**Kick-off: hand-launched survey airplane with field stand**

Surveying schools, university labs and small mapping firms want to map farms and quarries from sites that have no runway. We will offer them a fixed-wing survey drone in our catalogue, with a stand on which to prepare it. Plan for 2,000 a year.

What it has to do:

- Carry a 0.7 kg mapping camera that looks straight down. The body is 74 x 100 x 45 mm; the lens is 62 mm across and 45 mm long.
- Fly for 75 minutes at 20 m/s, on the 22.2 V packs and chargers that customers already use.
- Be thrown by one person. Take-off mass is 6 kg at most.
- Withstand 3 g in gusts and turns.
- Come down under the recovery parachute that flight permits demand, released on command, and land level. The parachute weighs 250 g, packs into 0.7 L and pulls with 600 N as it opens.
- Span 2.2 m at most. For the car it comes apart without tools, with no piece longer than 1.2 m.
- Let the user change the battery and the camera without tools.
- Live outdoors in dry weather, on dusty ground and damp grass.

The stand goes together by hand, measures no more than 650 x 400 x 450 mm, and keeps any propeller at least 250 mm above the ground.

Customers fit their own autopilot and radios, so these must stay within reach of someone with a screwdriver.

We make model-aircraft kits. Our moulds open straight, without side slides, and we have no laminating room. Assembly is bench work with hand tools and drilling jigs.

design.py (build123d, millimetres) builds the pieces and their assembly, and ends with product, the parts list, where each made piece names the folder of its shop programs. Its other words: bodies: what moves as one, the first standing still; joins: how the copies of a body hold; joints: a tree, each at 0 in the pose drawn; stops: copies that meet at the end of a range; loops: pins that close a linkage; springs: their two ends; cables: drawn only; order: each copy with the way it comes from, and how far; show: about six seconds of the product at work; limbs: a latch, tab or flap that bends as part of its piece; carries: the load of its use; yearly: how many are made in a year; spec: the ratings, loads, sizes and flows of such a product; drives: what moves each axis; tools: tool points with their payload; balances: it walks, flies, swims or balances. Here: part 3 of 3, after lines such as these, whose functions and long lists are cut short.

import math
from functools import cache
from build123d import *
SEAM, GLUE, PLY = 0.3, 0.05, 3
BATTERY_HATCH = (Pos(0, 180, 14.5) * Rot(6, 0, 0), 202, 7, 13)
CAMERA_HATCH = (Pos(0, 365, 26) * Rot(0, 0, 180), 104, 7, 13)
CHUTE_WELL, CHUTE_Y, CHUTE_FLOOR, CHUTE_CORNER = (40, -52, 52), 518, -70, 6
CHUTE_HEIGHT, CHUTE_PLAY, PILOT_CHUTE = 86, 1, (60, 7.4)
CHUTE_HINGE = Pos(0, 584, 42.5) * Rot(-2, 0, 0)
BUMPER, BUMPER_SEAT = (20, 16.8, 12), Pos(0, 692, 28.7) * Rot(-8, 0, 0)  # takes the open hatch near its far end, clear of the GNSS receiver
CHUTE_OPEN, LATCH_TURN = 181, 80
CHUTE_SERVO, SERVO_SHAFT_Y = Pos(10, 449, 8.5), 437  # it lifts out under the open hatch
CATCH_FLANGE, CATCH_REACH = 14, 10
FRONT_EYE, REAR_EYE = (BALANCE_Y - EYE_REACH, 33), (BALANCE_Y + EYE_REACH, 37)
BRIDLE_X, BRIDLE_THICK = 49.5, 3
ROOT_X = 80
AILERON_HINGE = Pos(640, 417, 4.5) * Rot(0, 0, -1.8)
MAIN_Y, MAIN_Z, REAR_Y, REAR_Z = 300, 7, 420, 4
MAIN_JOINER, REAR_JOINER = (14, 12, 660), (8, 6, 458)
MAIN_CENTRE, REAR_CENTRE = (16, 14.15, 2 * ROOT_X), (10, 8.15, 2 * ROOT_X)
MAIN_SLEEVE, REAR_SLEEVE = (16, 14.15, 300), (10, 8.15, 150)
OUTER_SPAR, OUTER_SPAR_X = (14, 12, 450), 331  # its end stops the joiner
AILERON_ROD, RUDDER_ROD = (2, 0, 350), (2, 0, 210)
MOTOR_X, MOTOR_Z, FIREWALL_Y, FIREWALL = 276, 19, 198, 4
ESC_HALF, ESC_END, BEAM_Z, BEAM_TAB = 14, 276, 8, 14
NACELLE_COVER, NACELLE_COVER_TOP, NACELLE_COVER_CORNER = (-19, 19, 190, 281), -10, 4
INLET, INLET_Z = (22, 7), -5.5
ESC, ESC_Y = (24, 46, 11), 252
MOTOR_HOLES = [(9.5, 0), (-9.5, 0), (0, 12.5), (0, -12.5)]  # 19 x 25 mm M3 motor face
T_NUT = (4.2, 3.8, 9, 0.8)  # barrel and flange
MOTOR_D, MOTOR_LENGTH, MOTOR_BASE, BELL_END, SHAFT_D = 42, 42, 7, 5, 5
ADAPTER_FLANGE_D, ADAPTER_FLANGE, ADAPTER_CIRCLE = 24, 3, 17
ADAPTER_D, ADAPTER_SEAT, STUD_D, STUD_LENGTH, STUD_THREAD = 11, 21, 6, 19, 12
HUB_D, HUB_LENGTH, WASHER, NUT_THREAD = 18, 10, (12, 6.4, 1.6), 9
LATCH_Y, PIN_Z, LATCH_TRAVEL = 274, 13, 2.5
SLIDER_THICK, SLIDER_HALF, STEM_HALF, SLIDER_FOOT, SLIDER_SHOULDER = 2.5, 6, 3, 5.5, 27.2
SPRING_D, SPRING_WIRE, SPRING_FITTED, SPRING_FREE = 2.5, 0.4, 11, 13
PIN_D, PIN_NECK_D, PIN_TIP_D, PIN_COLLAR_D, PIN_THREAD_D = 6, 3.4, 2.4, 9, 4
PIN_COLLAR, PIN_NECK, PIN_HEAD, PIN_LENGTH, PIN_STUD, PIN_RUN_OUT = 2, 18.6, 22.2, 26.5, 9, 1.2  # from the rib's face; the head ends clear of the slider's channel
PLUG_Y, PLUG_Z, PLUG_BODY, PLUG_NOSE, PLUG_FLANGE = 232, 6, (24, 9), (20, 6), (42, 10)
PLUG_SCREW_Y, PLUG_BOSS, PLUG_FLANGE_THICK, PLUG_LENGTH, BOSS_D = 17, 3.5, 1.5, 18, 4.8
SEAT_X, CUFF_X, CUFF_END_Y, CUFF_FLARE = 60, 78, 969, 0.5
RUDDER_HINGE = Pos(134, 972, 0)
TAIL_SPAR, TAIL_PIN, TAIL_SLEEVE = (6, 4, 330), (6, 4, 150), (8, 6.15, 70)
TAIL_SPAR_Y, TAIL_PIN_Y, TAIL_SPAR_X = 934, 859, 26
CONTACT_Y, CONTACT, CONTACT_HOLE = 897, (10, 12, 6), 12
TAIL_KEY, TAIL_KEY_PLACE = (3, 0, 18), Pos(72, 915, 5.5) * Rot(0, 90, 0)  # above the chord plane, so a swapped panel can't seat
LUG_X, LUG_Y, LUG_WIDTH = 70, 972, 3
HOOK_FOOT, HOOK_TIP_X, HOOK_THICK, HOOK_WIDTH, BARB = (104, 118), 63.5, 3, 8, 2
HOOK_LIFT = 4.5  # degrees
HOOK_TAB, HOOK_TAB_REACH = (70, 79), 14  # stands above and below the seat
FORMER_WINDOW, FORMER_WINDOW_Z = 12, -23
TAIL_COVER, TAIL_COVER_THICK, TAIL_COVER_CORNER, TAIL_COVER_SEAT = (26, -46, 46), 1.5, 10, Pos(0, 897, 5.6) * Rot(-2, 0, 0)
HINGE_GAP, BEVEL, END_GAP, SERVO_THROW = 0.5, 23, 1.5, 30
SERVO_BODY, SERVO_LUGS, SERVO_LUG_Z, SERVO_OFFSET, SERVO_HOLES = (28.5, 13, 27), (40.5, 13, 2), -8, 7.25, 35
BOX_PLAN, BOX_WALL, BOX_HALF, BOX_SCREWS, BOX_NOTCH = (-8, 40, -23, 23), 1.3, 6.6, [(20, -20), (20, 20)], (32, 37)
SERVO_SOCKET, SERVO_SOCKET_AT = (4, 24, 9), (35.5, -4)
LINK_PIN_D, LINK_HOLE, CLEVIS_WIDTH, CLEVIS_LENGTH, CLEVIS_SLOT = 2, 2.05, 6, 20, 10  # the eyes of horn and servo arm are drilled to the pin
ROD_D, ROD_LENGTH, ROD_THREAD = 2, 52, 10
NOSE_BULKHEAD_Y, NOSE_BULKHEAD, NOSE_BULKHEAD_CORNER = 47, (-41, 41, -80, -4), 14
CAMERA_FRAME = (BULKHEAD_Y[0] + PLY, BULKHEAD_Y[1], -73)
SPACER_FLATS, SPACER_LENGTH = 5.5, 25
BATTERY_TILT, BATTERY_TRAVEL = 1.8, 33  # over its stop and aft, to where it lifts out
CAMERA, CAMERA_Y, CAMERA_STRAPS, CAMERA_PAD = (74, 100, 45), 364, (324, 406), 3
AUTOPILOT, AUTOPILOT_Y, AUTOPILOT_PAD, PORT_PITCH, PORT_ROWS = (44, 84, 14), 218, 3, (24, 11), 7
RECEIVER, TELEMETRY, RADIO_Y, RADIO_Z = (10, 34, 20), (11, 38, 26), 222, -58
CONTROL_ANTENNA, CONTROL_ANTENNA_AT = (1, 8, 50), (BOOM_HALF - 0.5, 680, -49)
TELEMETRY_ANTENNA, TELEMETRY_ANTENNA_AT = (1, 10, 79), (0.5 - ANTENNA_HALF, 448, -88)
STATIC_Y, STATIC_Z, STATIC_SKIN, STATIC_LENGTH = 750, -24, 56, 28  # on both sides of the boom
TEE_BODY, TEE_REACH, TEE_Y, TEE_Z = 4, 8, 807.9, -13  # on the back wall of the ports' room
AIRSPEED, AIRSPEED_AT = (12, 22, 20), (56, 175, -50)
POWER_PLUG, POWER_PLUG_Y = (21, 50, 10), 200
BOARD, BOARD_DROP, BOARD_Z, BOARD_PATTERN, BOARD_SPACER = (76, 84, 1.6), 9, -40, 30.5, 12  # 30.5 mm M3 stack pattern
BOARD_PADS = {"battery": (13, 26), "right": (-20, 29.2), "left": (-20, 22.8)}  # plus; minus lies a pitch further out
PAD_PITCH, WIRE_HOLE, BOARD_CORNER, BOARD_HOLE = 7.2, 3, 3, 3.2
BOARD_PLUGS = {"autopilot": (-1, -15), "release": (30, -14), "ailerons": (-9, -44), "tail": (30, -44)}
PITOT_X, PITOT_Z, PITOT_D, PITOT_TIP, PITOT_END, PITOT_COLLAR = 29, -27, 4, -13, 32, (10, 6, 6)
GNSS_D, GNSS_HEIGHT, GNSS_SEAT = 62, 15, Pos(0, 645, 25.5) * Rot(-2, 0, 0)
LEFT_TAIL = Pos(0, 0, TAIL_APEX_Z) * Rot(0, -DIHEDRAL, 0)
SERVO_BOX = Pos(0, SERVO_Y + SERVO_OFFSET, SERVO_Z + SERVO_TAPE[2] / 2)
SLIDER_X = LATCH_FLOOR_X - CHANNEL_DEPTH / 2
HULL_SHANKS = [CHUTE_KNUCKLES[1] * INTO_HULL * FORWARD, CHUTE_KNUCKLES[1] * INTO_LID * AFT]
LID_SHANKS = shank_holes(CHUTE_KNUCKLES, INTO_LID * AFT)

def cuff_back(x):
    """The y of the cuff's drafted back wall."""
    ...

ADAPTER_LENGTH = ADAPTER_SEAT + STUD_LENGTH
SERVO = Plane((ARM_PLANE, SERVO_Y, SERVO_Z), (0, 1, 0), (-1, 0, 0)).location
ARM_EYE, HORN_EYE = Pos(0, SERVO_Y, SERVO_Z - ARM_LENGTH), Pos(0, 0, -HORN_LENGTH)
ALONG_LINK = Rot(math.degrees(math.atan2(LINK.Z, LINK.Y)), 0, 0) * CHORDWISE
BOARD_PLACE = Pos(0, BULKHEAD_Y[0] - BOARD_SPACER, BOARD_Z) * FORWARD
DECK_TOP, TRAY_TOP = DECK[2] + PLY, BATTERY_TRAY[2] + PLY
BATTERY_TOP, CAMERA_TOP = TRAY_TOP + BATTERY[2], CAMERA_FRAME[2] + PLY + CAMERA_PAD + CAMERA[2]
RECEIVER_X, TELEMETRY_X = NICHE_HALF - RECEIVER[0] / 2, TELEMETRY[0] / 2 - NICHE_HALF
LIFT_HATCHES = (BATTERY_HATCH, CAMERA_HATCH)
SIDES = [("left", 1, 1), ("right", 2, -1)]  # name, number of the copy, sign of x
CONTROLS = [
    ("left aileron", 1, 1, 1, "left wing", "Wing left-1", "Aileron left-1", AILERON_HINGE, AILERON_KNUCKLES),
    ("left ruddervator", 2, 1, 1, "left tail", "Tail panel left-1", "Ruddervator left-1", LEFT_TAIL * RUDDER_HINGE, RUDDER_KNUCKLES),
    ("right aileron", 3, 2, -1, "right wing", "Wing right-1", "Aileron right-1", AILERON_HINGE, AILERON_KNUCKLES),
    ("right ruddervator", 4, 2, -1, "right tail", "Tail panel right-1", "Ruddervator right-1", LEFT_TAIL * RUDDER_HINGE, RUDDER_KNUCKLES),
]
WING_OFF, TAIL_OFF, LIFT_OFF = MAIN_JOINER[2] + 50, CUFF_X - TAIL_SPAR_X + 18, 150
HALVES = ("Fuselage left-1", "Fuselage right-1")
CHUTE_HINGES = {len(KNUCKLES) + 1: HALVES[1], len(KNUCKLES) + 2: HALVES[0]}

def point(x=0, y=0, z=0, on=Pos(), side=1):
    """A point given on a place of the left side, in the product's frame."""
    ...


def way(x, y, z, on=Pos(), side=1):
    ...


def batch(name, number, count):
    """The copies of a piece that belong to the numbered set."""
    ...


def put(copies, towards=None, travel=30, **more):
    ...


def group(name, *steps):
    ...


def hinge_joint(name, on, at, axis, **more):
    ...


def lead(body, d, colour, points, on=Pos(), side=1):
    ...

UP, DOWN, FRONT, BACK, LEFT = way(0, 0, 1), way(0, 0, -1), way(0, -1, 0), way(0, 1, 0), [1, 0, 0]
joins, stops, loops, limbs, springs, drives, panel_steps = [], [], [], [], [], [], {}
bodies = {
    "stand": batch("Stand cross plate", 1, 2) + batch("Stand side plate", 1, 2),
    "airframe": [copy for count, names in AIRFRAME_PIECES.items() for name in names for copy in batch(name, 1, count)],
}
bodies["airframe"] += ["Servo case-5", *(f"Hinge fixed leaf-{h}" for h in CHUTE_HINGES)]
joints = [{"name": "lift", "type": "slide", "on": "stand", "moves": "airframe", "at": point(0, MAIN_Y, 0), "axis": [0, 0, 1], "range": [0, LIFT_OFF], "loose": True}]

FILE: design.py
for name, n, side in SIDES:
    wing, latch, propeller, tail, catch = (f"{name} {part}" for part in ("wing", "latch", "propeller", "tail", "tail catch"))
    foam, half, panel = f"Wing {name}-1", f"Fuselage {name}-1", f"Tail panel {name}-1"
    tubes = [f"{piece}-{n}" for piece in ("Main sleeve", "Rear sleeve", "Outer spar")]
    bonded = [f"Spar cover {name}-1", f"Wing rib {name}-1", *tubes, *(f"{piece}-{n}" for piece in ("Firewall", "Motor beam"))]
    bodies[wing] = [
        foam, *bonded, *(f"{piece}-{n}" for piece in ("Latch pin", "Latch washer", "Latch nut", "Wing plug", "Speed controller", "Motor cross", "Motor stator")),
        *(f"{piece}-{n}" for piece in ("Nacelle cover", "Cover post", "Post screw, thread lock", "Nacelle washer", "Nacelle screw, thread lock")),
        *batch("Plug screw", n, 2), *batch("T-nut", n, 4), *batch("Cross screw, thread lock", n, 4), *batch("Motor screw, thread lock", n, 4),
    ]
    bodies[tail] = [panel, f"Tail cuff {name}-1", *(f"Tail {piece}-{n}" for piece in ("plug", "key", "catch", "spar", "front spar"))]
    bodies[latch] = [f"Latch button-{n}"]
    bodies[propeller] = [
        f"Propeller {name}-1", *batch("Adapter screw, thread lock", n, 4),
        *(f"{piece}-{n}" for piece in ("Motor rotor", "Propeller adapter", "Propeller washer", "Propeller nut")),
    ]
    joins += [[copy, foam, "glue"] for copy in bonded]
    joins += [[copy, f"Wing rib {name}-1", "glue"] for copy in tubes[:2]]
    joins += [[tubes[2], tubes[0], "glue"], [f"Motor beam-{n}", f"Firewall-{n}", "glue"]]
    joins.append([f"Speed controller-{n}", f"Motor beam-{n}", "glue"])  # double-sided tape
    joins += [[nut, f"Firewall-{n}", "press"] for nut in batch("T-nut", n, 4)]  # held by prongs, which aren't drawn
    joins += [[copy, half, "glue"] for copy in (f"Fuselage rib {name}-1", f"Bridle plate-{n}", f"Static port-{n}", f"Tail seat {name}-1", *batch("Tail sleeve", n, 2))]
    joins += [[copy, plate, "glue"] for copy in ("Main centre tube-1", "Rear centre tube-1") for plate in (f"Fuselage rib {name}-1", f"Bridle plate-{n}")]
    joins += [[sleeve, plate, "glue"] for sleeve, plate in zip(batch("Tail sleeve", n, 2), batch("Tail former", 1, 2))]
    joins += [[copy, f"Tail seat {name}-1", "glue"] for copy in (f"Tail socket-{n}", *batch("Tail sleeve", n, 2))]
    joins += [[copy, f"Tail cuff {name}-1", "glue"] for copy in (panel, f"Tail plug-{n}", f"Tail key-{n}", f"Tail spar-{n}", f"Tail front spar-{n}")]
    joins.append([f"Tail key-{n}", panel, "glue"])
    joins += [[f"Tail spar-{n}", panel, "glue"], [f"Tail front spar-{n}", panel, "glue"], [f"Tail catch-{n}", f"Tail cuff {name}-1", "glue"]]
    joints += [
        {"name": latch, "type": "slide", "on": "airframe", "moves": latch, "at": point(SLIDER_X, LATCH_Y, PIN_Z, side=side), "axis": DOWN, "range": [0, LATCH_TRAVEL]},
        {"name": wing, "type": "slide", "on": "airframe", "moves": wing, "at": point(ROOT_X, MAIN_Y, MAIN_Z, side=side), "axis": [side, 0, 0],
         "range": [0, WING_OFF], "comes_out": True, "after": {latch: LATCH_TRAVEL}, "holds_by": [f"Latch button-{n}", f"Latch pin-{n}"]},
        hinge_joint(propeller, wing, point(MOTOR_X, FIREWALL_Y - MOTOR_LENGTH / 2, MOTOR_Z, side=side), way(0, side, 0)),
        {"name": tail, "type": "slide", "on": "airframe", "moves": tail, "at": point(SEAT_X, TAIL_SPAR_Y, 0, LEFT_TAIL, side), "axis": way(1, 0, 0, LEFT_TAIL, side),
         "range": [0, TAIL_OFF], "comes_out": True, "after": {catch: HOOK_LIFT}, "holds_by": [f"Tail catch-{n}", f"Tail seat {name}-1"]},
    ]
    limbs.append({
        "name": catch, "of": f"Tail catch-{n}", "box": [[SEAT_X, CUFF_END_Y - 1, -HOOK_TAB_REACH - 1], [HOOK_FOOT[0], LUG_Y + 2 * HOOK_THICK, HOOK_TAB_REACH + 1]],
        "at": point(HOOK_FOOT[0], cuff_back(HOOK_FOOT[0]) + HOOK_THICK, 0, LEFT_TAIL, side), "axis": way(0, 0, -side, LEFT_TAIL, side), "range": [0, HOOK_LIFT],
    })
    stops += [{"joint": latch, "at": at, "between": [f"Latch button-{n}", f"Fuselage rib {name}-1"]} for at in (0, LATCH_TRAVEL)]
    springs.append({
        "copy": f"Latch spring-{n}",
        "from": ["airframe", point(SLIDER_X, LATCH_Y, SLIDER_FOOT - SPRING_FITTED, side=side)],
        "to": [latch, point(SLIDER_X, LATCH_Y, SLIDER_FOOT, side=side)],
    })
    # 430 rpm/V gives 0.022 N m an ampere: 16 A lasting; on a full pack of 25.2 V the propeller takes 25 A and 630 W at 9,000 rpm
    drives.append({"joint": propeller, "by": [f"Motor stator-{n}", f"Motor rotor-{n}"], "rated": 0.35, "peak": 0.55, "speed": 54000})

for name, k, n, side, carrier, panel, surface, line, places in CONTROLS:
    servo_joint, rod, stiffener = f"{name} servo", f"{name} pushrod", f"{surface.split()[0]} stiffener-{n}"
    axis, above, below = way(side, 0, 0, line, side), way(0, 0, 1, line, side), way(0, 0, -1, line, side)
    knuckles, behind = range((k - 1) * len(places) + 1, k * len(places) + 1), way(0, 1, 0, line * places[0], side)
    bodies[name] = [surface, stiffener, f"Control horn-{k}", f"Backing plate-{k}", *batch("Horn screw", k, 2), *(f"Hinge moving leaf-{h}" for h in knuckles)]
    bodies[carrier] += [f"Servo {piece}-{k}" for piece in ("box", "tape", "case", "cover", "socket")] + batch("Cover screw", k, 2) + [f"Hinge fixed leaf-{h}" for h in knuckles]
    bodies[servo_joint] = [f"Servo arm-{k}"]
    bodies[rod] = [f"Pushrod-{k}", *batch("Clevis", k, 2), *batch("Clevis pin", k, 2)]  # once pinned, the clevises can't turn, so the length stays set
    joins += [[stiffener, surface, "glue"], [f"Control horn-{k}", surface, "glue"], [f"Servo box-{k}", panel, "glue"]]
    joins += [[f"Servo tape-{k}", f"Servo {piece}-{k}", "glue"] for piece in ("box", "case")]
    joins.append([f"Servo socket-{k}", f"Servo box-{k}", "glue"])  # double-sided tape
    joins += [[f"Hinge {leaf} leaf-{h}", foam, "glue"] for h in knuckles for leaf, foam in (("fixed", panel), ("moving", surface))]
    joins += [[pin, fork, "press"] for pin, fork in zip(batch("Clevis pin", k, 2), batch("Clevis", k, 2))]
    joints += [
        hinge_joint(servo_joint, carrier, point(on=line * SERVO, side=side), axis, range=[-SERVO_THROW, SERVO_THROW]),
        hinge_joint(rod, servo_joint, point(on=line * ARM_EYE, side=side), axis),
        hinge_joint(name, carrier, point(on=line, side=side), axis),
    ]
    loops.append({"between": [rod, name], "at": point(on=line * HORN_EYE, side=side), "axis": axis})
    drives.append({"joint": servo_joint, "by": [f"Servo case-{k}", f"Servo arm-{k}"], "rated": 0.15, "peak": 0.35, "speed": 430})
    panel_steps[name] = [
        put(f"Servo box-{k}", below),
        put(f"Servo socket-{k}", below),
        put(f"Servo tape-{k}", below),
        put([f"Servo case-{k}", f"Servo arm-{k}"], below),
        put(f"Servo cover-{k}", below),
        put(batch("Cover screw", k, 2), below),
        *(put([f"Hinge fixed leaf-{h}", f"Hinge moving leaf-{h}"], behind) for h in knuckles),
        group(name, put(surface), put(stiffener, below), put(f"Control horn-{k}", below), put(f"Backing plate-{k}", above), put(batch("Horn screw", k, 2), below)),
        put(f"@{name}", behind, 70),
        group(rod, put(f"Pushrod-{k}"), *(put(fork, way(end, 0, 0, line * ALONG_LINK, side)) for fork, end in zip(batch("Clevis", k, 2), (-1, 1)))),
        put(f"@{rod}", below),
        put(batch("Clevis pin", k, 2), way(1, 0, 0, line, side), 10),
    ]

bodies["parachute latch"] = ["Servo arm-5"]
bodies["parachute hatch"] = ["Parachute hatch-1", "Hatch catch-1", *(f"Hinge moving leaf-{h}" for h in CHUTE_HINGES)]
joints += [
    hinge_joint("parachute latch", "airframe", point(on=CHUTE_SERVO), UP, range=[0, LATCH_TURN]),
    hinge_joint("parachute hatch", "airframe", point(on=CHUTE_HINGE), [-1, 0, 0], range=[0, CHUTE_OPEN], after={"parachute latch": LATCH_TURN}, holds_by=["Servo arm-5", "Hatch catch-1"]),
]
drives.append({"joint": "parachute latch", "by": ["Servo case-5", "Servo arm-5"], "rated": 0.15, "peak": 0.35, "speed": 430})
joins += [[copy, half, "glue"] for half in HALVES for copy in (
    "Belly pad-1", "Lens ring-1", "Nose bulkhead-1", "Bulkhead-1", "Bulkhead-2", "Camera frame-1", "Autopilot deck-1", "Servo shelf-1",
    "Tail former-1", "Tail former-2", "Tail cover-1", "Main centre tube-1", "Rear centre tube-1", "Magnet-1", "Magnet-2",
)]
joins += [[a, b, "glue"] for a, b in (
    HALVES, ("Camera frame-1", "Bulkhead-1"), ("Camera frame-1", "Bulkhead-2"), ("Pitot probe-1", HALVES[0]),
    ("Hatch tongue-1", "Battery hatch-1"), ("Magnet-3", "Battery hatch-1"), ("Hatch tongue-2", "Camera hatch-1"), ("Magnet-4", "Camera hatch-1"),
    ("Hatch catch-1", "Parachute hatch-1"), *((nut, "Servo shelf-1") for nut in batch("Servo nut, thread lock", 1, 2)),
)]
joins += [[f"Hinge {leaf} leaf-{h}", foam, "glue"] for h, half in CHUTE_HINGES.items() for leaf, foam in (("fixed", half), ("moving", "Parachute hatch-1"))]
joins += [[a, b, "glue"] for a, b in (  # double-sided tape, which peels off for a change
    ("Camera pad-1", "Camera frame-1"), ("Autopilot pad-1", "Autopilot deck-1"), ("Autopilot-1", "Autopilot pad-1"),
    ("Battery loop-1", "Battery-1"), ("Camera loop-1", "Camera-1"),
    *((copy, HALVES[0]) for copy in ("Control receiver-1", "Control antenna-1", "Airspeed sensor-1")),
    *((copy, HALVES[1]) for copy in ("Telemetry radio-1", "Telemetry antenna-1")),
    *((copy, half) for copy in ("GNSS receiver-1", "Hatch bumper-1", "Hose tee-1") for half in HALVES),
)]
joins += [["Magnet-3", "Magnet-1", "magnet"], ["Magnet-4", "Magnet-2", "magnet"]]
joins += [["Parachute-1", half, "rests"] for half in HALVES]
joins += [  # the straps close by hook and loop
    [band, held, "tie"] for load, base, count in (("Battery", "tray", 3), ("Camera", "frame", 2))
    for band in batch(f"{load} strap", 1, count) for held in (f"{load}-1", f"{load} {base}-1")
]
joins += [[f"Stand cross plate-{a}", f"Stand side plate-{b}", "press"] for a in (1, 2) for b in (1, 2)]
stops.append({"joint": "parachute hatch", "at": 0, "between": ["Hatch catch-1", "Servo shelf-1"]})
stops.append({"joint": "parachute hatch", "at": CHUTE_OPEN, "between": ["Parachute hatch-1", "Hatch bumper-1"]})
for name, y, z, size in (("Main joiner", MAIN_Y, MAIN_Z, MAIN_JOINER), ("Rear joiner", REAR_Y, REAR_Z, REAR_JOINER)):
    bodies[name.lower()] = [f"{name}-1"]
    joints.append({
        "name": name.lower(), "type": "slide", "on": "airframe", "moves": name.lower(), "at": point(0, y, z), "axis": LEFT,
        "range": [0, size[2] / 2 + ROOT_X + 10], "comes_out": True, "after": {"left latch": LATCH_TRAVEL, "left wing": WING_OFF},
    })


def fuselage_rib_steps(name, n, side):
    inside, outside, out_of_seat = [-side, 0, 0], [side, 0, 0], way(1, 0, 0, LEFT_TAIL, side)
    return [
        group(
            f"{name} fuselage rib", put(f"Fuselage rib {name}-1"), put(f"Latch button-{n}", inside), put(f"Latch spring-{n}", inside),
            put(f"Latch cover-{n}", inside), put(batch("Latch screw", n, 2), inside),
        ),
        put(f"@{name} fuselage rib", outside, 40),
        put(f"Wing socket-{n}", outside),
        put(batch("Socket screw", n, 2), outside),
        put(f"Tail seat {name}-1", out_of_seat),
        put(batch("Tail sleeve", n, 2), out_of_seat, 75),
        put(f"Tail socket-{n}", out_of_seat),
    ]


def wing_steps(name, n, side):
    inside, outside = [-side, 0, 0], [side, 0, 0]
    return [
        group(
            f"{name} wing",
            put(f"Wing {name}-1"),
            group(f"{name} spar", put(f"Main sleeve-{n}"), put(f"Outer spar-{n}", outside, 60)),
            put(f"@{name} spar", DOWN, 50),
            put(f"Rear sleeve-{n}", DOWN),
            group(f"{name} wing rib", put(f"Wing rib {name}-1"), put(f"Latch pin-{n}", inside), put(f"Latch washer-{n}", outside), put(f"Latch nut-{n}", outside)),
            put(f"@{name} wing rib", inside),
            put(f"Wing plug-{n}", inside),  # its harness is laid into the open channels before they are covered
            put(batch("Plug screw", n, 2), inside),
            group(
                f"{name} firewall", put(f"Firewall-{n}"), put(batch("T-nut", n, 4), BACK), put(f"Motor beam-{n}", BACK),
                put(f"Cover post-{n}", DOWN), put(f"Post screw, thread lock-{n}", UP),
            ),
            put(f"@{name} firewall", FRONT, 90),
            put(f"Speed controller-{n}", DOWN, 40),
            group(
                f"{name} motor", put([f"Motor stator-{n}", f"Motor rotor-{n}"]), put(f"Motor cross-{n}", BACK), put(batch("Motor screw, thread lock", n, 4), BACK),
                put(f"Propeller adapter-{n}", FRONT), put(batch("Adapter screw, thread lock", n, 4), FRONT, 50),
            ),
            put(f"@{name} motor", FRONT),
            put(batch("Cross screw, thread lock", n, 4), FRONT, 60),
            *panel_steps[f"{name} aileron"],
            put(f"Spar cover {name}-1", DOWN),
            *(put(f"Nacelle {piece}-{n}", DOWN) for piece in ("cover", "washer", "screw, thread lock")),
        ),
        put(f"@{name} wing", outside, MAIN_JOINER[2] / 2 - ROOT_X + 20, aside={f"Latch button-{n}": way(0, 0, -LATCH_TRAVEL)}),
    ]


def tail_steps(name, n, side):
    inward, outward, below = (way(*to, LEFT_TAIL, side) for to in ((-1, 0, 0), (1, 0, 0), (0, 0, -1)))
    return [
        group(
            f"{name} tail", put(f"Tail panel {name}-1"), put([f"Tail spar-{n}", f"Tail front spar-{n}"], below),
            put(f"Tail cuff {name}-1", inward, 100), put(f"Tail key-{n}", inward), put(f"Tail plug-{n}", inward), *panel_steps[f"{name} ruddervator"],
        ),
        put(f"@{name} tail", outward, TAIL_OFF),
        put(f"Tail catch-{n}", BACK),  # cemented on with the panel seated, which sets the barb's play
    ]


def hatch_steps(name, n, hatch):
    place, length, front, _ = hatch
    under, tilt = way(0, 0, -1, place), {"at": point(0, -length / 2 - front, 0, place), "axis": way(1, 0, 0, place), "angle": 20}
    return [
        group(name, put(f"{name}-1"), put([f"Hatch tongue-{n}", f"Magnet-{n + 2}"], under)),
        put(f"@{name}", turn=tilt, path=[way(0, 14, 6, place), way(0, 0, 40, place)]),
    ]


def half_steps(name, n, side, fittings, *more):
    inside = [-side, 0, 0]
    return group(f"{name} half", put(f"Fuselage {name}-1"), put([f"Bridle plate-{n}", *fittings], inside, 70), put(f"Static port-{n}", [side, 0, 0]), *more)


UNLATCHED = {"Servo arm-5": way(CATCH_REACH, 0, 0)}  # the arm is turned open
order = [
    put(batch("Stand cross plate", 1, 2)),
    *(put(f"Stand side plate-{n}", [side, 0, 0], 70) for _, n, side in SIDES),
    group(
        "fuselage",
        half_steps(*SIDES[1], ["Telemetry radio-1", "Telemetry antenna-1"]),
        put("@right half"),
        group(
            "centre frame", put("Bulkhead-1"), put(batch("Board spacer", 1, 4), FRONT), put(batch("Bulkhead screw, thread lock", 1, 4), BACK),
            put("Power board-1", FRONT), put(batch("Board screw, thread lock", 1, 4), FRONT), put("Camera frame-1", BACK), put("Bulkhead-2", BACK),
            put("Camera pad-1", UP, 80),  # the camera's straps are drawn through their slots now, and hang open
        ),
        put("@centre frame", LEFT, 60),
        group(
            "deck", put("Autopilot deck-1"), put(batch("Deck spacer", 1, 4), UP), put(batch("Deck screw, thread lock", 1, 4), DOWN),
            put("Autopilot pad-1", UP), put("Autopilot-1", UP),
        ),
        put("@deck", LEFT, 60),
        group("shelf", put("Servo shelf-1"), put(batch("Servo nut, thread lock", 1, 2), DOWN)),
        put("@shelf", LEFT, 60),
        put(["Nose bulkhead-1", *batch("Tail former", 1, 2), "Hose tee-1"], LEFT, 60),
        half_steps(*SIDES[0], ["Airspeed sensor-1", "Control receiver-1", "Control antenna-1"], put("Pitot probe-1", FRONT, 60)),
        put("@left half", LEFT, 70),  # hoses and leads are pushed on and laid in while the halves are open
        put("Belly pad-1", DOWN),
        put("Lens ring-1", DOWN),
        put(["Main centre tube-1", "Rear centre tube-1"], LEFT, 170),
        *(step for side in SIDES for step in fuselage_rib_steps(*side)),
        *(put(f"Magnet-{n + 1}", way(0, 0, 1, hatch[0])) for n, hatch in enumerate(LIFT_HATCHES)),
        *(put(copy, way(0, 0, 1, on)) for copy, on in (("GNSS receiver-1", GNSS_SEAT), ("Hatch bumper-1", BUMPER_SEAT), ("Tail cover-1", TAIL_COVER_SEAT))),
    ),
    put("@fuselage", [0, 0, 1], 120),
    put(["Servo case-5", "Servo arm-5"], UP, 70),
    put(batch("Servo screw", 1, 2), UP, 60, aside=UNLATCHED),
    put("Parachute-1", UP, 120),
    group(
        "parachute hatch", put("Parachute hatch-1"), put("Hatch catch-1", DOWN),
        *(put([f"Hinge fixed leaf-{h}", f"Hinge moving leaf-{h}"], way(0, 0, -1, LID_SHANKS[0])) for h in CHUTE_HINGES),
    ),
    put("@parachute hatch", way(0, 0, -1, HULL_SHANKS[0]), 50, aside=UNLATCHED),
    group("camera", put("Camera-1"), put("Camera loop-1", UP, 50)),
    put("@camera", UP, 160),
    put(batch("Camera strap", 1, 2), in_place="tied"),
    put("Battery tray-1", UP, 130),  # with the open straps lying in its notches
    put(batch("Tray screw", 1, 2), UP, 120),
    put("Battery stop-1", UP, 120),
    put(batch("Stop screw, thread lock", 1, 2), UP, 120),
    group("battery", put(["Battery-1", "Battery plug-1"]), put("Battery loop-1", UP, 50)),
    put(
        "@battery", turn={"at": point(0, NOSE_BULKHEAD_Y + PLY, BATTERY_TOP), "axis": LEFT, "angle": BATTERY_TILT},
        path=[way(0, BATTERY_TRAVEL, 0), way(0, 0, 130)],
    ),
    put(batch("Battery strap", 1, 3), in_place="tied"),

    *hatch_steps("Battery hatch", 1, BATTERY_HATCH),
    *hatch_steps("Camera hatch", 2, CAMERA_HATCH),
    put(["Main joiner-1", "Rear joiner-1"], LEFT, 420),
    *(step for side in SIDES for step in wing_steps(*side) + tail_steps(*side)),
    put(["Propeller left-1", "Propeller right-1"], FRONT),
    put(batch("Propeller washer", 1, 2), FRONT),
    put(batch("Propeller nut", 1, 2), FRONT),
]


def on_board(spot, pole=0):
    """A pad or plug of the power board; pole 1 is the minus pad."""
    return tuple((BOARD_PLACE * Pos(spot[0] + math.copysign(pole * PAD_PITCH, spot[0]), spot[1], BOARD[2])).position)


def port(row, side=1):
    """Out of one of the autopilot's sockets, counted from the front."""
    return side * PORT_PITCH[0] / 2, AUTOPILOT_Y + (row - PORT_ROWS // 2) * PORT_PITCH[1], DECK_TOP + AUTOPILOT_PAD + AUTOPILOT[2] - 1


def riser(row):
    """From the autopilot, under the battery tray and up beside it."""
    y = port(row)[1]
    return [port(row), (21, y, UNDER_TRAY), (37, y, UNDER_TRAY), (LANE_X, y, -75)]


def trunk(x, z):
    """Aft through the windows of both bulkheads, beside the camera."""
    return [(x, y, z) for y in (306, 325, 410, 429)]


def outlet(row, x, z):
    """From the autopilot, under the battery tray and into the trunk."""
    y = port(row)[1]
    return [port(row), (21, y, UNDER_TRAY), (36, y + 3, UNDER_TRAY), (x, y + 15, UNDER_TRAY), (x, 274, UNDER_TRAY), (x, 291, z - 8), *trunk(x, z)]


def duct(x, z):
    """From the trunk, under the parachute's well and into the boom."""
    return [(41, 442, z - 9), (x + 8, 448, -76), (x, 462, -88), (x, 500, -87), (x, 540, -84.5), (x, 571, -80.3), (x, 600, -64), (x, 625, -52)]


def in_box(line, *spots):
    return [tuple((line * SERVO_BOX * Pos(x, y, -1)).position) for x, y in spots]


POLES = list(enumerate(("red", "black")))
SOCKET_BACK, PLUG_BACK = ROOT_X - PLUG_LENGTH, ROOT_X + PLUG_LENGTH
ESC_FRONT, ESC_Z, UNDER_ESC = ESC_Y - ESC[1] / 2, BEAM_Z - ESC[2] / 2, (BEAM_Z - ESC[2] + NACELLE_COVER_TOP) / 2
UNDER_TRAY, LANE_X, BOARD_LANE = -84, 45.5, 284  # the fixed leads keep out of the battery's way
RELEASE_LEAD = [(44, 441, -33), (41, 447, -20), (CHUTE_SERVO.position.X + SERVO_OFFSET + SERVO_BODY[0] / 2, CHUTE_SERVO.position.Y, -14)]
STATIC_X, EYE_X, (SOCKET_X, SOCKET_Y) = STATIC_SKIN - STATIC_LENGTH, BRIDLE_X + BRIDLE_THICK / 2, SERVO_SOCKET_AT
cables = [  # signal leads end in keyed plugs, and the controllers' leads in bullet plugs, which aren't drawn
    lead("airframe", 2, "black", [on_board(BOARD_PLUGS["autopilot"]), (-1, 286, -57), (-2, 281, -66), (-3, 280, -76), (-4, 271, UNDER_TRAY), (-6, 249, UNDER_TRAY), port(5, -1)]),
    lead("airframe", 2.5, "red", [on_board(BOARD_PLUGS["ailerons"]), (-10, 278, UNDER_TRAY), (-12, 261, UNDER_TRAY), port(6, -1)]),
    lead("airframe", 2.5, "red", [on_board(BOARD_PLUGS["tail"]), (28, 281, UNDER_TRAY), (14, 261, UNDER_TRAY), port(6)]),
    lead("airframe", 2, "red", [on_board(BOARD_PLUGS["release"]), (31, 286, -52), (38, 281, -46), (45, 287, -40), *trunk(46, -38), *RELEASE_LEAD]),
    lead("airframe", 2, "orange", [*outlet(5, 43, -42), *RELEASE_LEAD]),  # parachute servo's signal
    lead("airframe", 2, "black", [*riser(0), (47, 183, -62), (54, 179, AIRSPEED_AT[2])]),  # airspeed sensor
    *(lead("airframe", 2, "black", [*riser(1), (46, 194, -61), (50, 196, -51), (55, RADIO_Y - size[1] / 2, -47)], side=side) for side, size in ((1, RECEIVER), (-1, TELEMETRY))),
    lead("airframe", 1.8, "brown", [  # coax to the control antenna
        (RECEIVER_X, RADIO_Y + RECEIVER[1] / 2, -47), (56, 255, -47), (48, 285, -47), *trunk(47, -47), *duct(23, -47), (33, 652, -47), (CONTROL_ANTENNA_AT[0], 676, -46),
    ]),
    lead("airframe", 1.8, "brown", [  # coax to the telemetry antenna
        (TELEMETRY_X, RADIO_Y + TELEMETRY[1] / 2, -40), (-55, 257, -40), (-47, 285, -40), *trunk(-46, -40), (-49, 441, -44), (TELEMETRY_ANTENNA_AT[0], 448, -48),
    ]),
    lead("airframe", 2, "black", [*outlet(4, 43, -57)[:-2], (43, 338, -55), (CAMERA[0] / 2, 346, -52)], side=-1),  # camera trigger
    lead("airframe", 2.5, "black", [*outlet(4, 43, -57), *duct(6, -57), (2, 640, -25), (0, 643, 8), tuple(GNSS_SEAT.position)]),
    lead("airframe", 3, "white", [  # pitot hose, round the edge of the nose bulkhead
        *((x, y, PITOT_Z) for x, y in ((PITOT_X, PITOT_END - 3), (PITOT_X, PITOT_END), (31.5, 38.3), (37, 41.5), (42.8, 44.7), (45.2, 51), (45.2, 60), (45, 95))),
        (45, 135, -32), (47.5, 153, -34), (53, AIRSPEED_AT[1] - AIRSPEED[1] / 2, -34),
    ]),
    *(lead("airframe", 3, "white", [  # both static ports, so that sideslip cancels
        (TEE_REACH, TEE_Y, TEE_Z), (17, 803, TEE_Z), (20, 790, -15), (14, 766, -22), (19, 753, STATIC_Z), (STATIC_X, STATIC_Y, STATIC_Z),
    ], side=side) for side in (1, -1)),
    lead("airframe", 3, "white", [  # static hose
        (56, AIRSPEED_AT[1] + AIRSPEED[1] / 2, -34), (56, 245, -33), (47, 283, -31), *trunk(44, -30), *duct(12, -30), (6, 690, -25), (0, 770, TEE_Z), (0, TEE_Y - TEE_REACH, TEE_Z),
    ]),
]
for pole, colour in POLES:
    x, z = 8 * pole - 4, BATTERY_TOP + POWER_PLUG[2] / 2
    pad = on_board(BOARD_PADS["battery"], pole)
    cables += [
        lead("airframe", 4.5, colour, [(x, 123, BATTERY_TOP), (x, 136, z - 1), (x, POWER_PLUG_Y - POWER_PLUG[1] / 2, z)]),
        lead("airframe", 4.5, colour, [(x, POWER_PLUG_Y + POWER_PLUG[1] / 2, z), (x + 5, 240, z), (x + 12, 272, z), (x + 14, 284, (z + pad[2]) / 2), pad]),
    ]
for name, n, side in SIDES:
    wing = f"{name} wing"
    for pole, colour in POLES:
        (x, y, z), at, drop = on_board(BOARD_PADS[name], pole), PLUG_Y + 4 - 5 * pole, 4.5 * pole
        across = [(x + 11, BOARD_LANE, -21 - drop), (18, BOARD_LANE, -21 - drop), (38, BOARD_LANE, -17 - drop)] if side > 0 else [(38, BOARD_LANE, -6 - drop)]
        cables += [
            lead("airframe", 3.5, colour, [
                (side * x, y, z), *across, (LANE_X, 272, -4 - drop), (LANE_X, at + 13, PLUG_Z - drop), (52, at + 2, PLUG_Z - drop / 2), (SOCKET_BACK, at, PLUG_Z),
            ], side=side),
            lead(wing, 3.5, colour, [
                (PLUG_BACK, at, PLUG_Z), (130, at, 3.5), (232, at, 3.5), (250, at, 0), (264, at + 1, UNDER_ESC),
                (MOTOR_X - 2 + 6 * pole, 248, UNDER_ESC), (MOTOR_X - 2 + 6 * pole, 262, UNDER_ESC), (MOTOR_X - 2 + 6 * pole, 271, BEAM_Z - ESC[2]),
            ], side=side),
        ]
    for x, past_post in ((-5, -6), (0, 5.5), (5, 9.5)):  # phases
        spots = [(x, 191, 1), (x, 196, INLET_Z + 1.5), (x, 204, INLET_Z), (past_post, 220, 0), (past_post, ESC_FRONT, ESC_Z)]
        cables.append(lead(wing, 3.5, "black", spots, Pos(MOTOR_X, 0, 0), side))
    to_aileron, to_rudder = (in_box(line, (sum(BOX_NOTCH) / 2, BOX_PLAN[2] - 1), (SOCKET_X, SOCKET_Y - SERVO_SOCKET[1] / 2)) for line in (AILERON_HINGE, RUDDER_HINGE))
    to_tail = [tuple((LEFT_TAIL * Pos(x, CONTACT_Y, 0)).position) for x in (24, 45, CUFF_X - CONTACT[0])]
    servo_lead = (SOCKET_X, SOCKET_Y + SERVO_SOCKET[1] / 2), (SOCKET_X, 14), (34, 18), (30.5, 19.3), (27, 17.8), (25.5, SERVO_BODY[0] / 2)
    cables += [
        lead("airframe", 2.5, "orange", [*riser(2), (LANE_X, 215, -35), (LANE_X, 221, -4), (53, 224, PLUG_Z - 1), (SOCKET_BACK, 224, PLUG_Z)], side=side),
        lead(wing, 2, "white", [(PLUG_BACK, 226.5, PLUG_Z), (130, 226.5, 3), (240, 226.5, 5), (MOTOR_X - ESC[0] / 2, 232, 4)], side=side),  # throttle
        lead(wing, 2, "orange", [
            (PLUG_BACK, 236, 9), (107, 238, 6), (111.5, 248, 8), (111.5, 280, 15), (111.5, 300, 18), (111.5, 311, 13),
            (114, 314, 5), (125, 314, 2.5), (150, 314, 2.5), (400, 314, 2.5), (640, 314, 2.5), (662, 314, 2), *to_aileron,
        ], side=side),
        lead("airframe", 2, "orange", [
            *outlet(3, 47, -52), *duct(18, -52), (8, 700, -34), (4, 800, -31), (2, TAIL_PIN_Y, FORMER_WINDOW_Z), (3, 878, -28), (8, 893, -35), *to_tail,
        ], side=side),
        lead(f"{name} tail", 2, "orange", [(CUFF_X + CONTACT[0], CONTACT_Y, 0), (96, 890, -1), (99, 877, -2), (108, 872, -2), (130, 872, -2), (158, 871.5, -2), *to_rudder], LEFT_TAIL, side),
        lead(wing, 1.3, "orange", in_box(AILERON_HINGE, *servo_lead), side=side),
        lead(f"{name} tail", 1.3, "orange", in_box(RUDDER_HINGE, *servo_lead), LEFT_TAIL, side),
        # The bridle's legs lie taped on the skin and peel off as the canopy opens; their slack is in the pack
        lead("airframe", 2, "yellow", [
            (EYE_X, *FRONT_EYE), (55, 204, 33), (54, 218, 32.5), (50, 274, 36.5), (52, 330, 35.5), (56, 379, 33), (55, 440, 33),
            (53, 468, 34), (52, 477, 29), (46, 480, 21.5), (34, 482, CHUTE_FLOOR + CHUTE_HEIGHT),
        ], side=side),
        lead("airframe", 2, "yellow", [
            (EYE_X, *REAR_EYE), (54.5, 384, 37), (53, 398, 35), (50.5, 440, 35.5), (50.5, 466, 35.5), (50.5, 474, 29), (45, 476, 22), (34, 476, CHUTE_FLOOR + CHUTE_HEIGHT),
        ], side=side),
    ]


def made(name, material, finish, **more):
    return {name: {"folder": name.lower().replace(" ", "_"), "material": material, "finish": finish, **more}}


def bought(name, what, finish, material, grams, **more):
    return {name: {"bought": what, "finish": finish, "material": material, "grams": grams, **more}}


def carbon(name, size):
    outside, bore, length = size
    what = f"carbon fibre tube {outside} x {bore} x {length}" if bore else f"carbon fibre rod {outside} x {length}"
    return bought(name, what, "black plastic", "carbon fibre", round(math.pi / 4 * (outside**2 - bore**2) * length * 0.00155, 1))


def thread(d, pitch, z0, z1, at=(0, 0), male=False):
    return {"male": male, "d": d, "pitch": pitch, "from": [*at, z0], "to": [*at, z1]}


WHITE, BLACK = "#f1f2f4 plastic", "black plastic"
OUTRUNNER = "brushless outrunner motor 42 x 42, stator 35 x 20, 430 rpm/V, 6S 25.2 V 800 W, 12 slots 14 poles, two 5 x 11 x 5 ball bearings"
SERVO_UNIT = "digital metal-gear servo 17 g, 5 V, 0.35 N m, 300:1, ball bearing, potentiometer"
PACK = "LiPo battery 6S 22.2 V 16 Ah with balance lead and XT90-S anti-spark plug"
WING_CONNECTOR = "2 x 40 A + 5 signal contacts, keyed"
piece_list = [
    # EPO of 30 g/L in the airplane and EVA of 75 g/L in the stand, both named foam
    *(made(f"{name} {side}", "foam", WHITE) for name in ("Fuselage", "Wing", "Spar cover", "Aileron", "Tail panel", "Ruddervator") for side in ("left", "right")),
    *(made(name, "foam", WHITE) for name in ("Battery hatch", "Camera hatch", "Parachute hatch", "Nacelle cover", "Belly pad")),
    made("Stand cross plate", "foam", "#d8322e plastic"),
    made("Stand side plate", "foam", "#d8322e plastic"),
    *(made(name, "foam", "dark grey plastic") for name in ("Camera pad", "Autopilot pad")),
    *(made(name, "plywood", "plywood") for name in (
        "Hatch tongue", "Bulkhead", "Nose bulkhead", "Battery tray", "Battery stop", "Camera frame", "Autopilot deck", "Servo shelf", "Motor beam",
        "Tail former", "Tail cover",
    )),
    made("Firewall", "plywood", "white paint"),
    *(made(name, "ASA", WHITE) for name in (
        "Fuselage rib left", "Fuselage rib right", "Wing rib left", "Wing rib right", "Latch cover", "Hatch catch", "Servo box", "Servo cover",
    )),
    *(made(f"Tail seat {side}", "ASA", "#2c2d33 plastic") for side in ("left", "right")),  # one mould; the key's hole is drilled
    *(made(name, "ASA", "#4a4d59 plastic") for name in ("Tail cuff left", "Tail cuff right", "Tail catch")),
    *(made(name, "PA6", BLACK) for name in ("Latch button", "Control horn", "Backing plate")),
    made("Latch pin", "aluminium 7075-T6", "aluminium", threads=[thread(PIN_THREAD_D, 0.7, -PIN_RUN_OUT, -PIN_STUD, male=True)]),
    made("Latch spring", "stainless steel 304", "stainless steel"),
    made("Pushrod", "stainless steel 304", "stainless steel", threads=[thread(ROD_D, 0.4, z, z + ROD_THREAD, male=True) for z in (0, ROD_LENGTH - ROD_THREAD)]),
    made("Motor cross", "aluminium 6061-T6", "black anodised aluminium"),
    made("Bridle plate", "aluminium 7075-T6", "anodised aluminium"),
    made("Propeller adapter", "aluminium 7075-T6", "black anodised aluminium", threads=[thread(STUD_D, 1, ADAPTER_LENGTH - STUD_THREAD, ADAPTER_LENGTH, male=True)]),
    made("Power board", "FR4", "green plastic"),
    *(carbon(name, size) for name, size in {
        "Main joiner": MAIN_JOINER, "Rear joiner": REAR_JOINER, "Main centre tube": MAIN_CENTRE, "Rear centre tube": REAR_CENTRE,
        "Main sleeve": MAIN_SLEEVE, "Rear sleeve": REAR_SLEEVE, "Outer spar": OUTER_SPAR, "Tail spar": TAIL_SPAR, "Tail front spar": TAIL_PIN,
        "Tail sleeve": TAIL_SLEEVE, "Tail key": TAIL_KEY, "Aileron stiffener": AILERON_ROD, "Ruddervator stiffener": RUDDER_ROD,
    }.items()),
    bought("Motor stator", OUTRUNNER, "black paint", "aluminium", 120, threads=[thread(3, 0.5, 0, MOTOR_BASE, at) for at in MOTOR_HOLES]),
    bought("Motor rotor", OUTRUNNER, "black paint", "steel", 85, threads=[
        thread(3, 0.5, MOTOR_LENGTH, MOTOR_LENGTH - BELL_END, tuple(at.position)[:2]) for at in PolarLocations(ADAPTER_CIRCLE / 2, 4)
    ]),
    bought("Propeller left", "propeller 12 x 8 inch, clockwise", "#3d4042 plastic", "PA6-GF30", 24),
    bought("Propeller right", "propeller 12 x 8 inch, counter-clockwise", "#3d4042 plastic", "PA6-GF30", 24),
    bought("Speed controller", "brushless speed controller (ESC) 6S 40 A, sensorless, with brake", BLACK, "plastic", 36),
    bought("Servo case", SERVO_UNIT, BLACK, "plastic", 16),
    bought("Servo arm", SERVO_UNIT, WHITE, "PA6", 1),
    bought("Servo tape", "double-sided acrylic foam mounting tape 24 x 24 x 0.25", "dark grey plastic", "foam", 0.1),
    bought("Servo socket", "servo extension socket, 3 pins 3 A, keyed", BLACK, "PA6", 1),  # one block with the servo's plug
    bought("Hinge fixed leaf", "barbed nylon hinge point 4.5 x 42", WHITE, "PA6", 0.35),
    bought("Hinge moving leaf", "barbed nylon hinge point 4.5 x 42", WHITE, "PA6", 0.35),
    bought("Clevis", "nylon clevis M2", WHITE, "PA6", 0.5, threads=[
        {"male": False, "d": ROD_D, "pitch": 0.4, "from": [CLEVIS_LENGTH, 0, 0], "to": [CLEVIS_SLOT, 0, 0]},
    ]),
    bought("Clevis pin", "knurled pin 2 x 6 for plastics", "stainless steel", "stainless steel", 0.15),
    bought("Battery", PACK, "#23262e plastic", "plastic", 1885),
    bought("Battery plug", PACK, "yellow plastic", "PA6", 15),  # one block with the harness's mating half
    bought("Battery strap", "rubber-faced hook-and-loop strap 16 x 350", BLACK, "fabric", 5),
    bought("Camera strap", "hook-and-loop strap 16 x 300", BLACK, "fabric", 4),
    *(bought(f"{load} loop", "self-adhesive webbing pull tab 16 x 170", "red plastic", "fabric", 2) for load in ("Battery", "Camera")),
    bought("Camera", "mirrorless survey camera with 35 mm lens and its own cell", BLACK, "plastic", 670),
    bought("Lens ring", "self-adhesive soft foam strip 8 x 5 x 216", "dark grey plastic", "foam", 0.5),
    bought("Parachute", "recovery parachute 1.8 m, packed, with 5 N spring pilot chute and four-leg bridle of 2 mm aramid", "orange plastic", "fabric", 250),
    bought("Autopilot", "autopilot 5 V 2.5 W with gyros, accelerometers, barometer and two servo rails", "dark grey plastic", "plastic", 45),
    bought("Control receiver", "control receiver 2.4 GHz, 5 V 0.5 W", BLACK, "plastic", 10),
    bought("Telemetry radio", "telemetry radio 900 MHz, 5 V 1 W", "blue plastic", "plastic", 22),
    bought("Control antenna", "self-adhesive dipole antenna 2.4 GHz, 50 x 8, with coax", BLACK, "plastic", 1),
    bought("Telemetry antenna", "self-adhesive dipole antenna 900 MHz, 79 x 10, with coax", BLACK, "plastic", 2),
    bought("GNSS receiver", "GNSS receiver with compass and safety switch, 5 V 0.6 W", BLACK, "plastic", 45),
    bought("Airspeed sensor", "differential pressure sensor, 5 V 0.02 W", BLACK, "plastic", 5),
    bought("Pitot probe", "nylon pitot probe 4 x 45 with hose nipple", "dark grey plastic", "PA6", 1),
    bought("Static port", "nylon static port 4 x 28 with hose nipple", WHITE, "PA6", 0.3),
    bought("Hose tee", "nylon tee for 2 mm hose", WHITE, "PA6", 0.2),
    bought("Wing socket", f"panel socket, {WING_CONNECTOR}", BLACK, "PA6", 8),
    bought("Wing plug", f"panel plug, {WING_CONNECTOR}", BLACK, "PA6", 9),
    bought("Tail socket", "contact pad block, 3 pins 3 A", BLACK, "PA6", 1),
    bought("Tail plug", "pogo pin block, 3 pins 3 A", BLACK, "PA6", 1),
    bought("Propeller nut", "dome lock nut DIN 986 M6 with nylon insert", "blackened steel", "steel", 4, threads=[thread(STUD_D, 1, 0, NUT_THREAD)]),
    bought("T-nut", "pronged T-nut M3", "zinc steel", "steel", 0.7, threads=[thread(3, 0.5, T_NUT[1], -T_NUT[3])]),
    bought("Tray screw", "nylon countersunk screw M3 x 8", WHITE, "PA6", 0.1, threads=[thread(3, 0.5, -2, -8, male=True)]),  # no metal under the cells
    bought("Nacelle washer", "nylon penny washer 3.2 x 12 x 1", WHITE, "PA6", 0.1),
    bought("Board spacer", "aluminium hexagon spacer M3 x 12", "aluminium", "aluminium", 0.6, threads=[thread(3, 0.5, 0, BOARD_SPACER)]),
    *(bought(name, "aluminium hexagon spacer M3 x 25", "aluminium", "aluminium", 1.3, threads=[thread(3, 0.5, 0, SPACER_LENGTH)]) for name in ("Deck spacer", "Cover post")),
    *({name: {"bought": size}} for size, names in {
        "ISO7380 M3x6": ("Board screw, thread lock",),
        "ISO7380 M3x8": ("Nacelle screw, thread lock", "Bulkhead screw, thread lock", "Cross screw, thread lock", "Adapter screw, thread lock"),
        "ISO7380 M3x12": ("Stop screw, thread lock",),
        "ISO10642 M3x8": ("Motor screw, thread lock", "Deck screw, thread lock", "Post screw, thread lock"),
        "FOOT 20x12": ("Hatch bumper",),
        "TAPPING 2.2x6.5": ("Latch screw", "Socket screw", "Plug screw", "Cover screw", "Horn screw"),
        "ISO10511 M4": ("Latch nut",),
        "ISO7089 M4": ("Latch washer",),
        "ISO7089 M6": ("Propeller washer",),
        "ISO7045 M2x8": ("Servo screw",),
        "ISO4032 M2": ("Servo nut, thread lock",),
        "MAGNET 8x3": ("Magnet",),
    }.items() for name in names),
]


def flying(turns, roll=0, pitch=0, yaw=0, seconds=1):
    """A moment of the survey flight; the ruddervators mix pitch and yaw."""
    move = {
        "lift": LIFT_OFF, "left propeller": 360 * turns, "right propeller": 360 * turns, "left aileron servo": roll, "right aileron servo": -roll,
        "left ruddervator servo": pitch + yaw, "right ruddervator servo": pitch - yaw,
    }
    return {"move": move, "seconds": seconds, "steady": True}


product = {
    "name": "Fixed-wing foam survey drone",
    "yearly": 2000,
    "pieces": {name: entry for piece in piece_list for name, entry in piece.items()},
    "bodies": bodies,
    "joins": joins,
    "joints": joints,
    "stops": stops,
    "loops": loops,
    "limbs": limbs,
    "springs": springs,
    "drives": drives,
    "tools": [{"on": "Camera frame-1", "at": point(0, CAMERA_Y, CAMERA_FRAME[2] + PLY), "payload_kg": 0.7}],
    "carries": [{"on": ["Battery tray-1"], "newtons": 56}, {"on": ["Camera frame-1"], "newtons": 21}],  # battery and camera at 3 g
    "balances": True,
    # 22.2 V (25.2 V full), 11 A in cruise, 50 A at full throttle: battery, XT90-S plug (the hard disconnect), power board with shunt and
    #   a 40 A fuse a side, 14 AWG pairs to the wing sockets, wing plugs, a 40 A controller in each nacelle, three phases to
    #   its motor. The pack has no protection board: the autopilot watches its voltage, and the controllers stop at 3.2 V a cell.
    # Four 5 V converters, each behind its own 3 A fuse, so that a short in one branch leaves the others alive:
    #   3 A: six-core lead with current and voltage signals, autopilot; from there a lead each to control receiver, telemetry radio,
    #     airspeed sensor, camera trigger and GNSS receiver, whose safety switch inhibits the motors.
    #   4 A: autopilot's first servo rail, both wing sockets (with the throttle signal), two aileron servos, 3 A at stall.
    #   4 A: autopilot's second servo rail, both tail sockets, two ruddervator servos, 3 A at stall.
    #   3 A: the parachute servo alone, which takes only its signal and ground from the autopilot.
    "cables": cables,
    "order": order,
    "show": [
        flying(2, pitch=SERVO_THROW),
        flying(4, roll=SERVO_THROW, yaw=-SERVO_THROW),
        flying(7, roll=-SERVO_THROW, yaw=SERVO_THROW, seconds=1.5),
        flying(9),
        {"move": {"parachute latch": LATCH_TURN}, "seconds": 0.4},
        {"move": {"parachute hatch": CHUTE_OPEN}, "seconds": 1.1},
    ],
    "spec": {
        "grams": 5770,  # 5,020 for the airplane and an estimate of 750 for the stand
        "size": [1960, None, None],
        "volts": 22.2,
        "watts": 240,  # in cruise
        "run_hours": 1.25,
        "use": "outdoor",
        "rpm": 9000,
        "loads": [  # the canopy opens with 600 N
            {"on": f"Bridle plate-{n}", "newtons": 150, "way": UP, "at": point(EYE_X, *eye, side=side)} for _, n, side in SIDES for eye in (FRONT_EYE, REAR_EYE)
        ],
    },
}
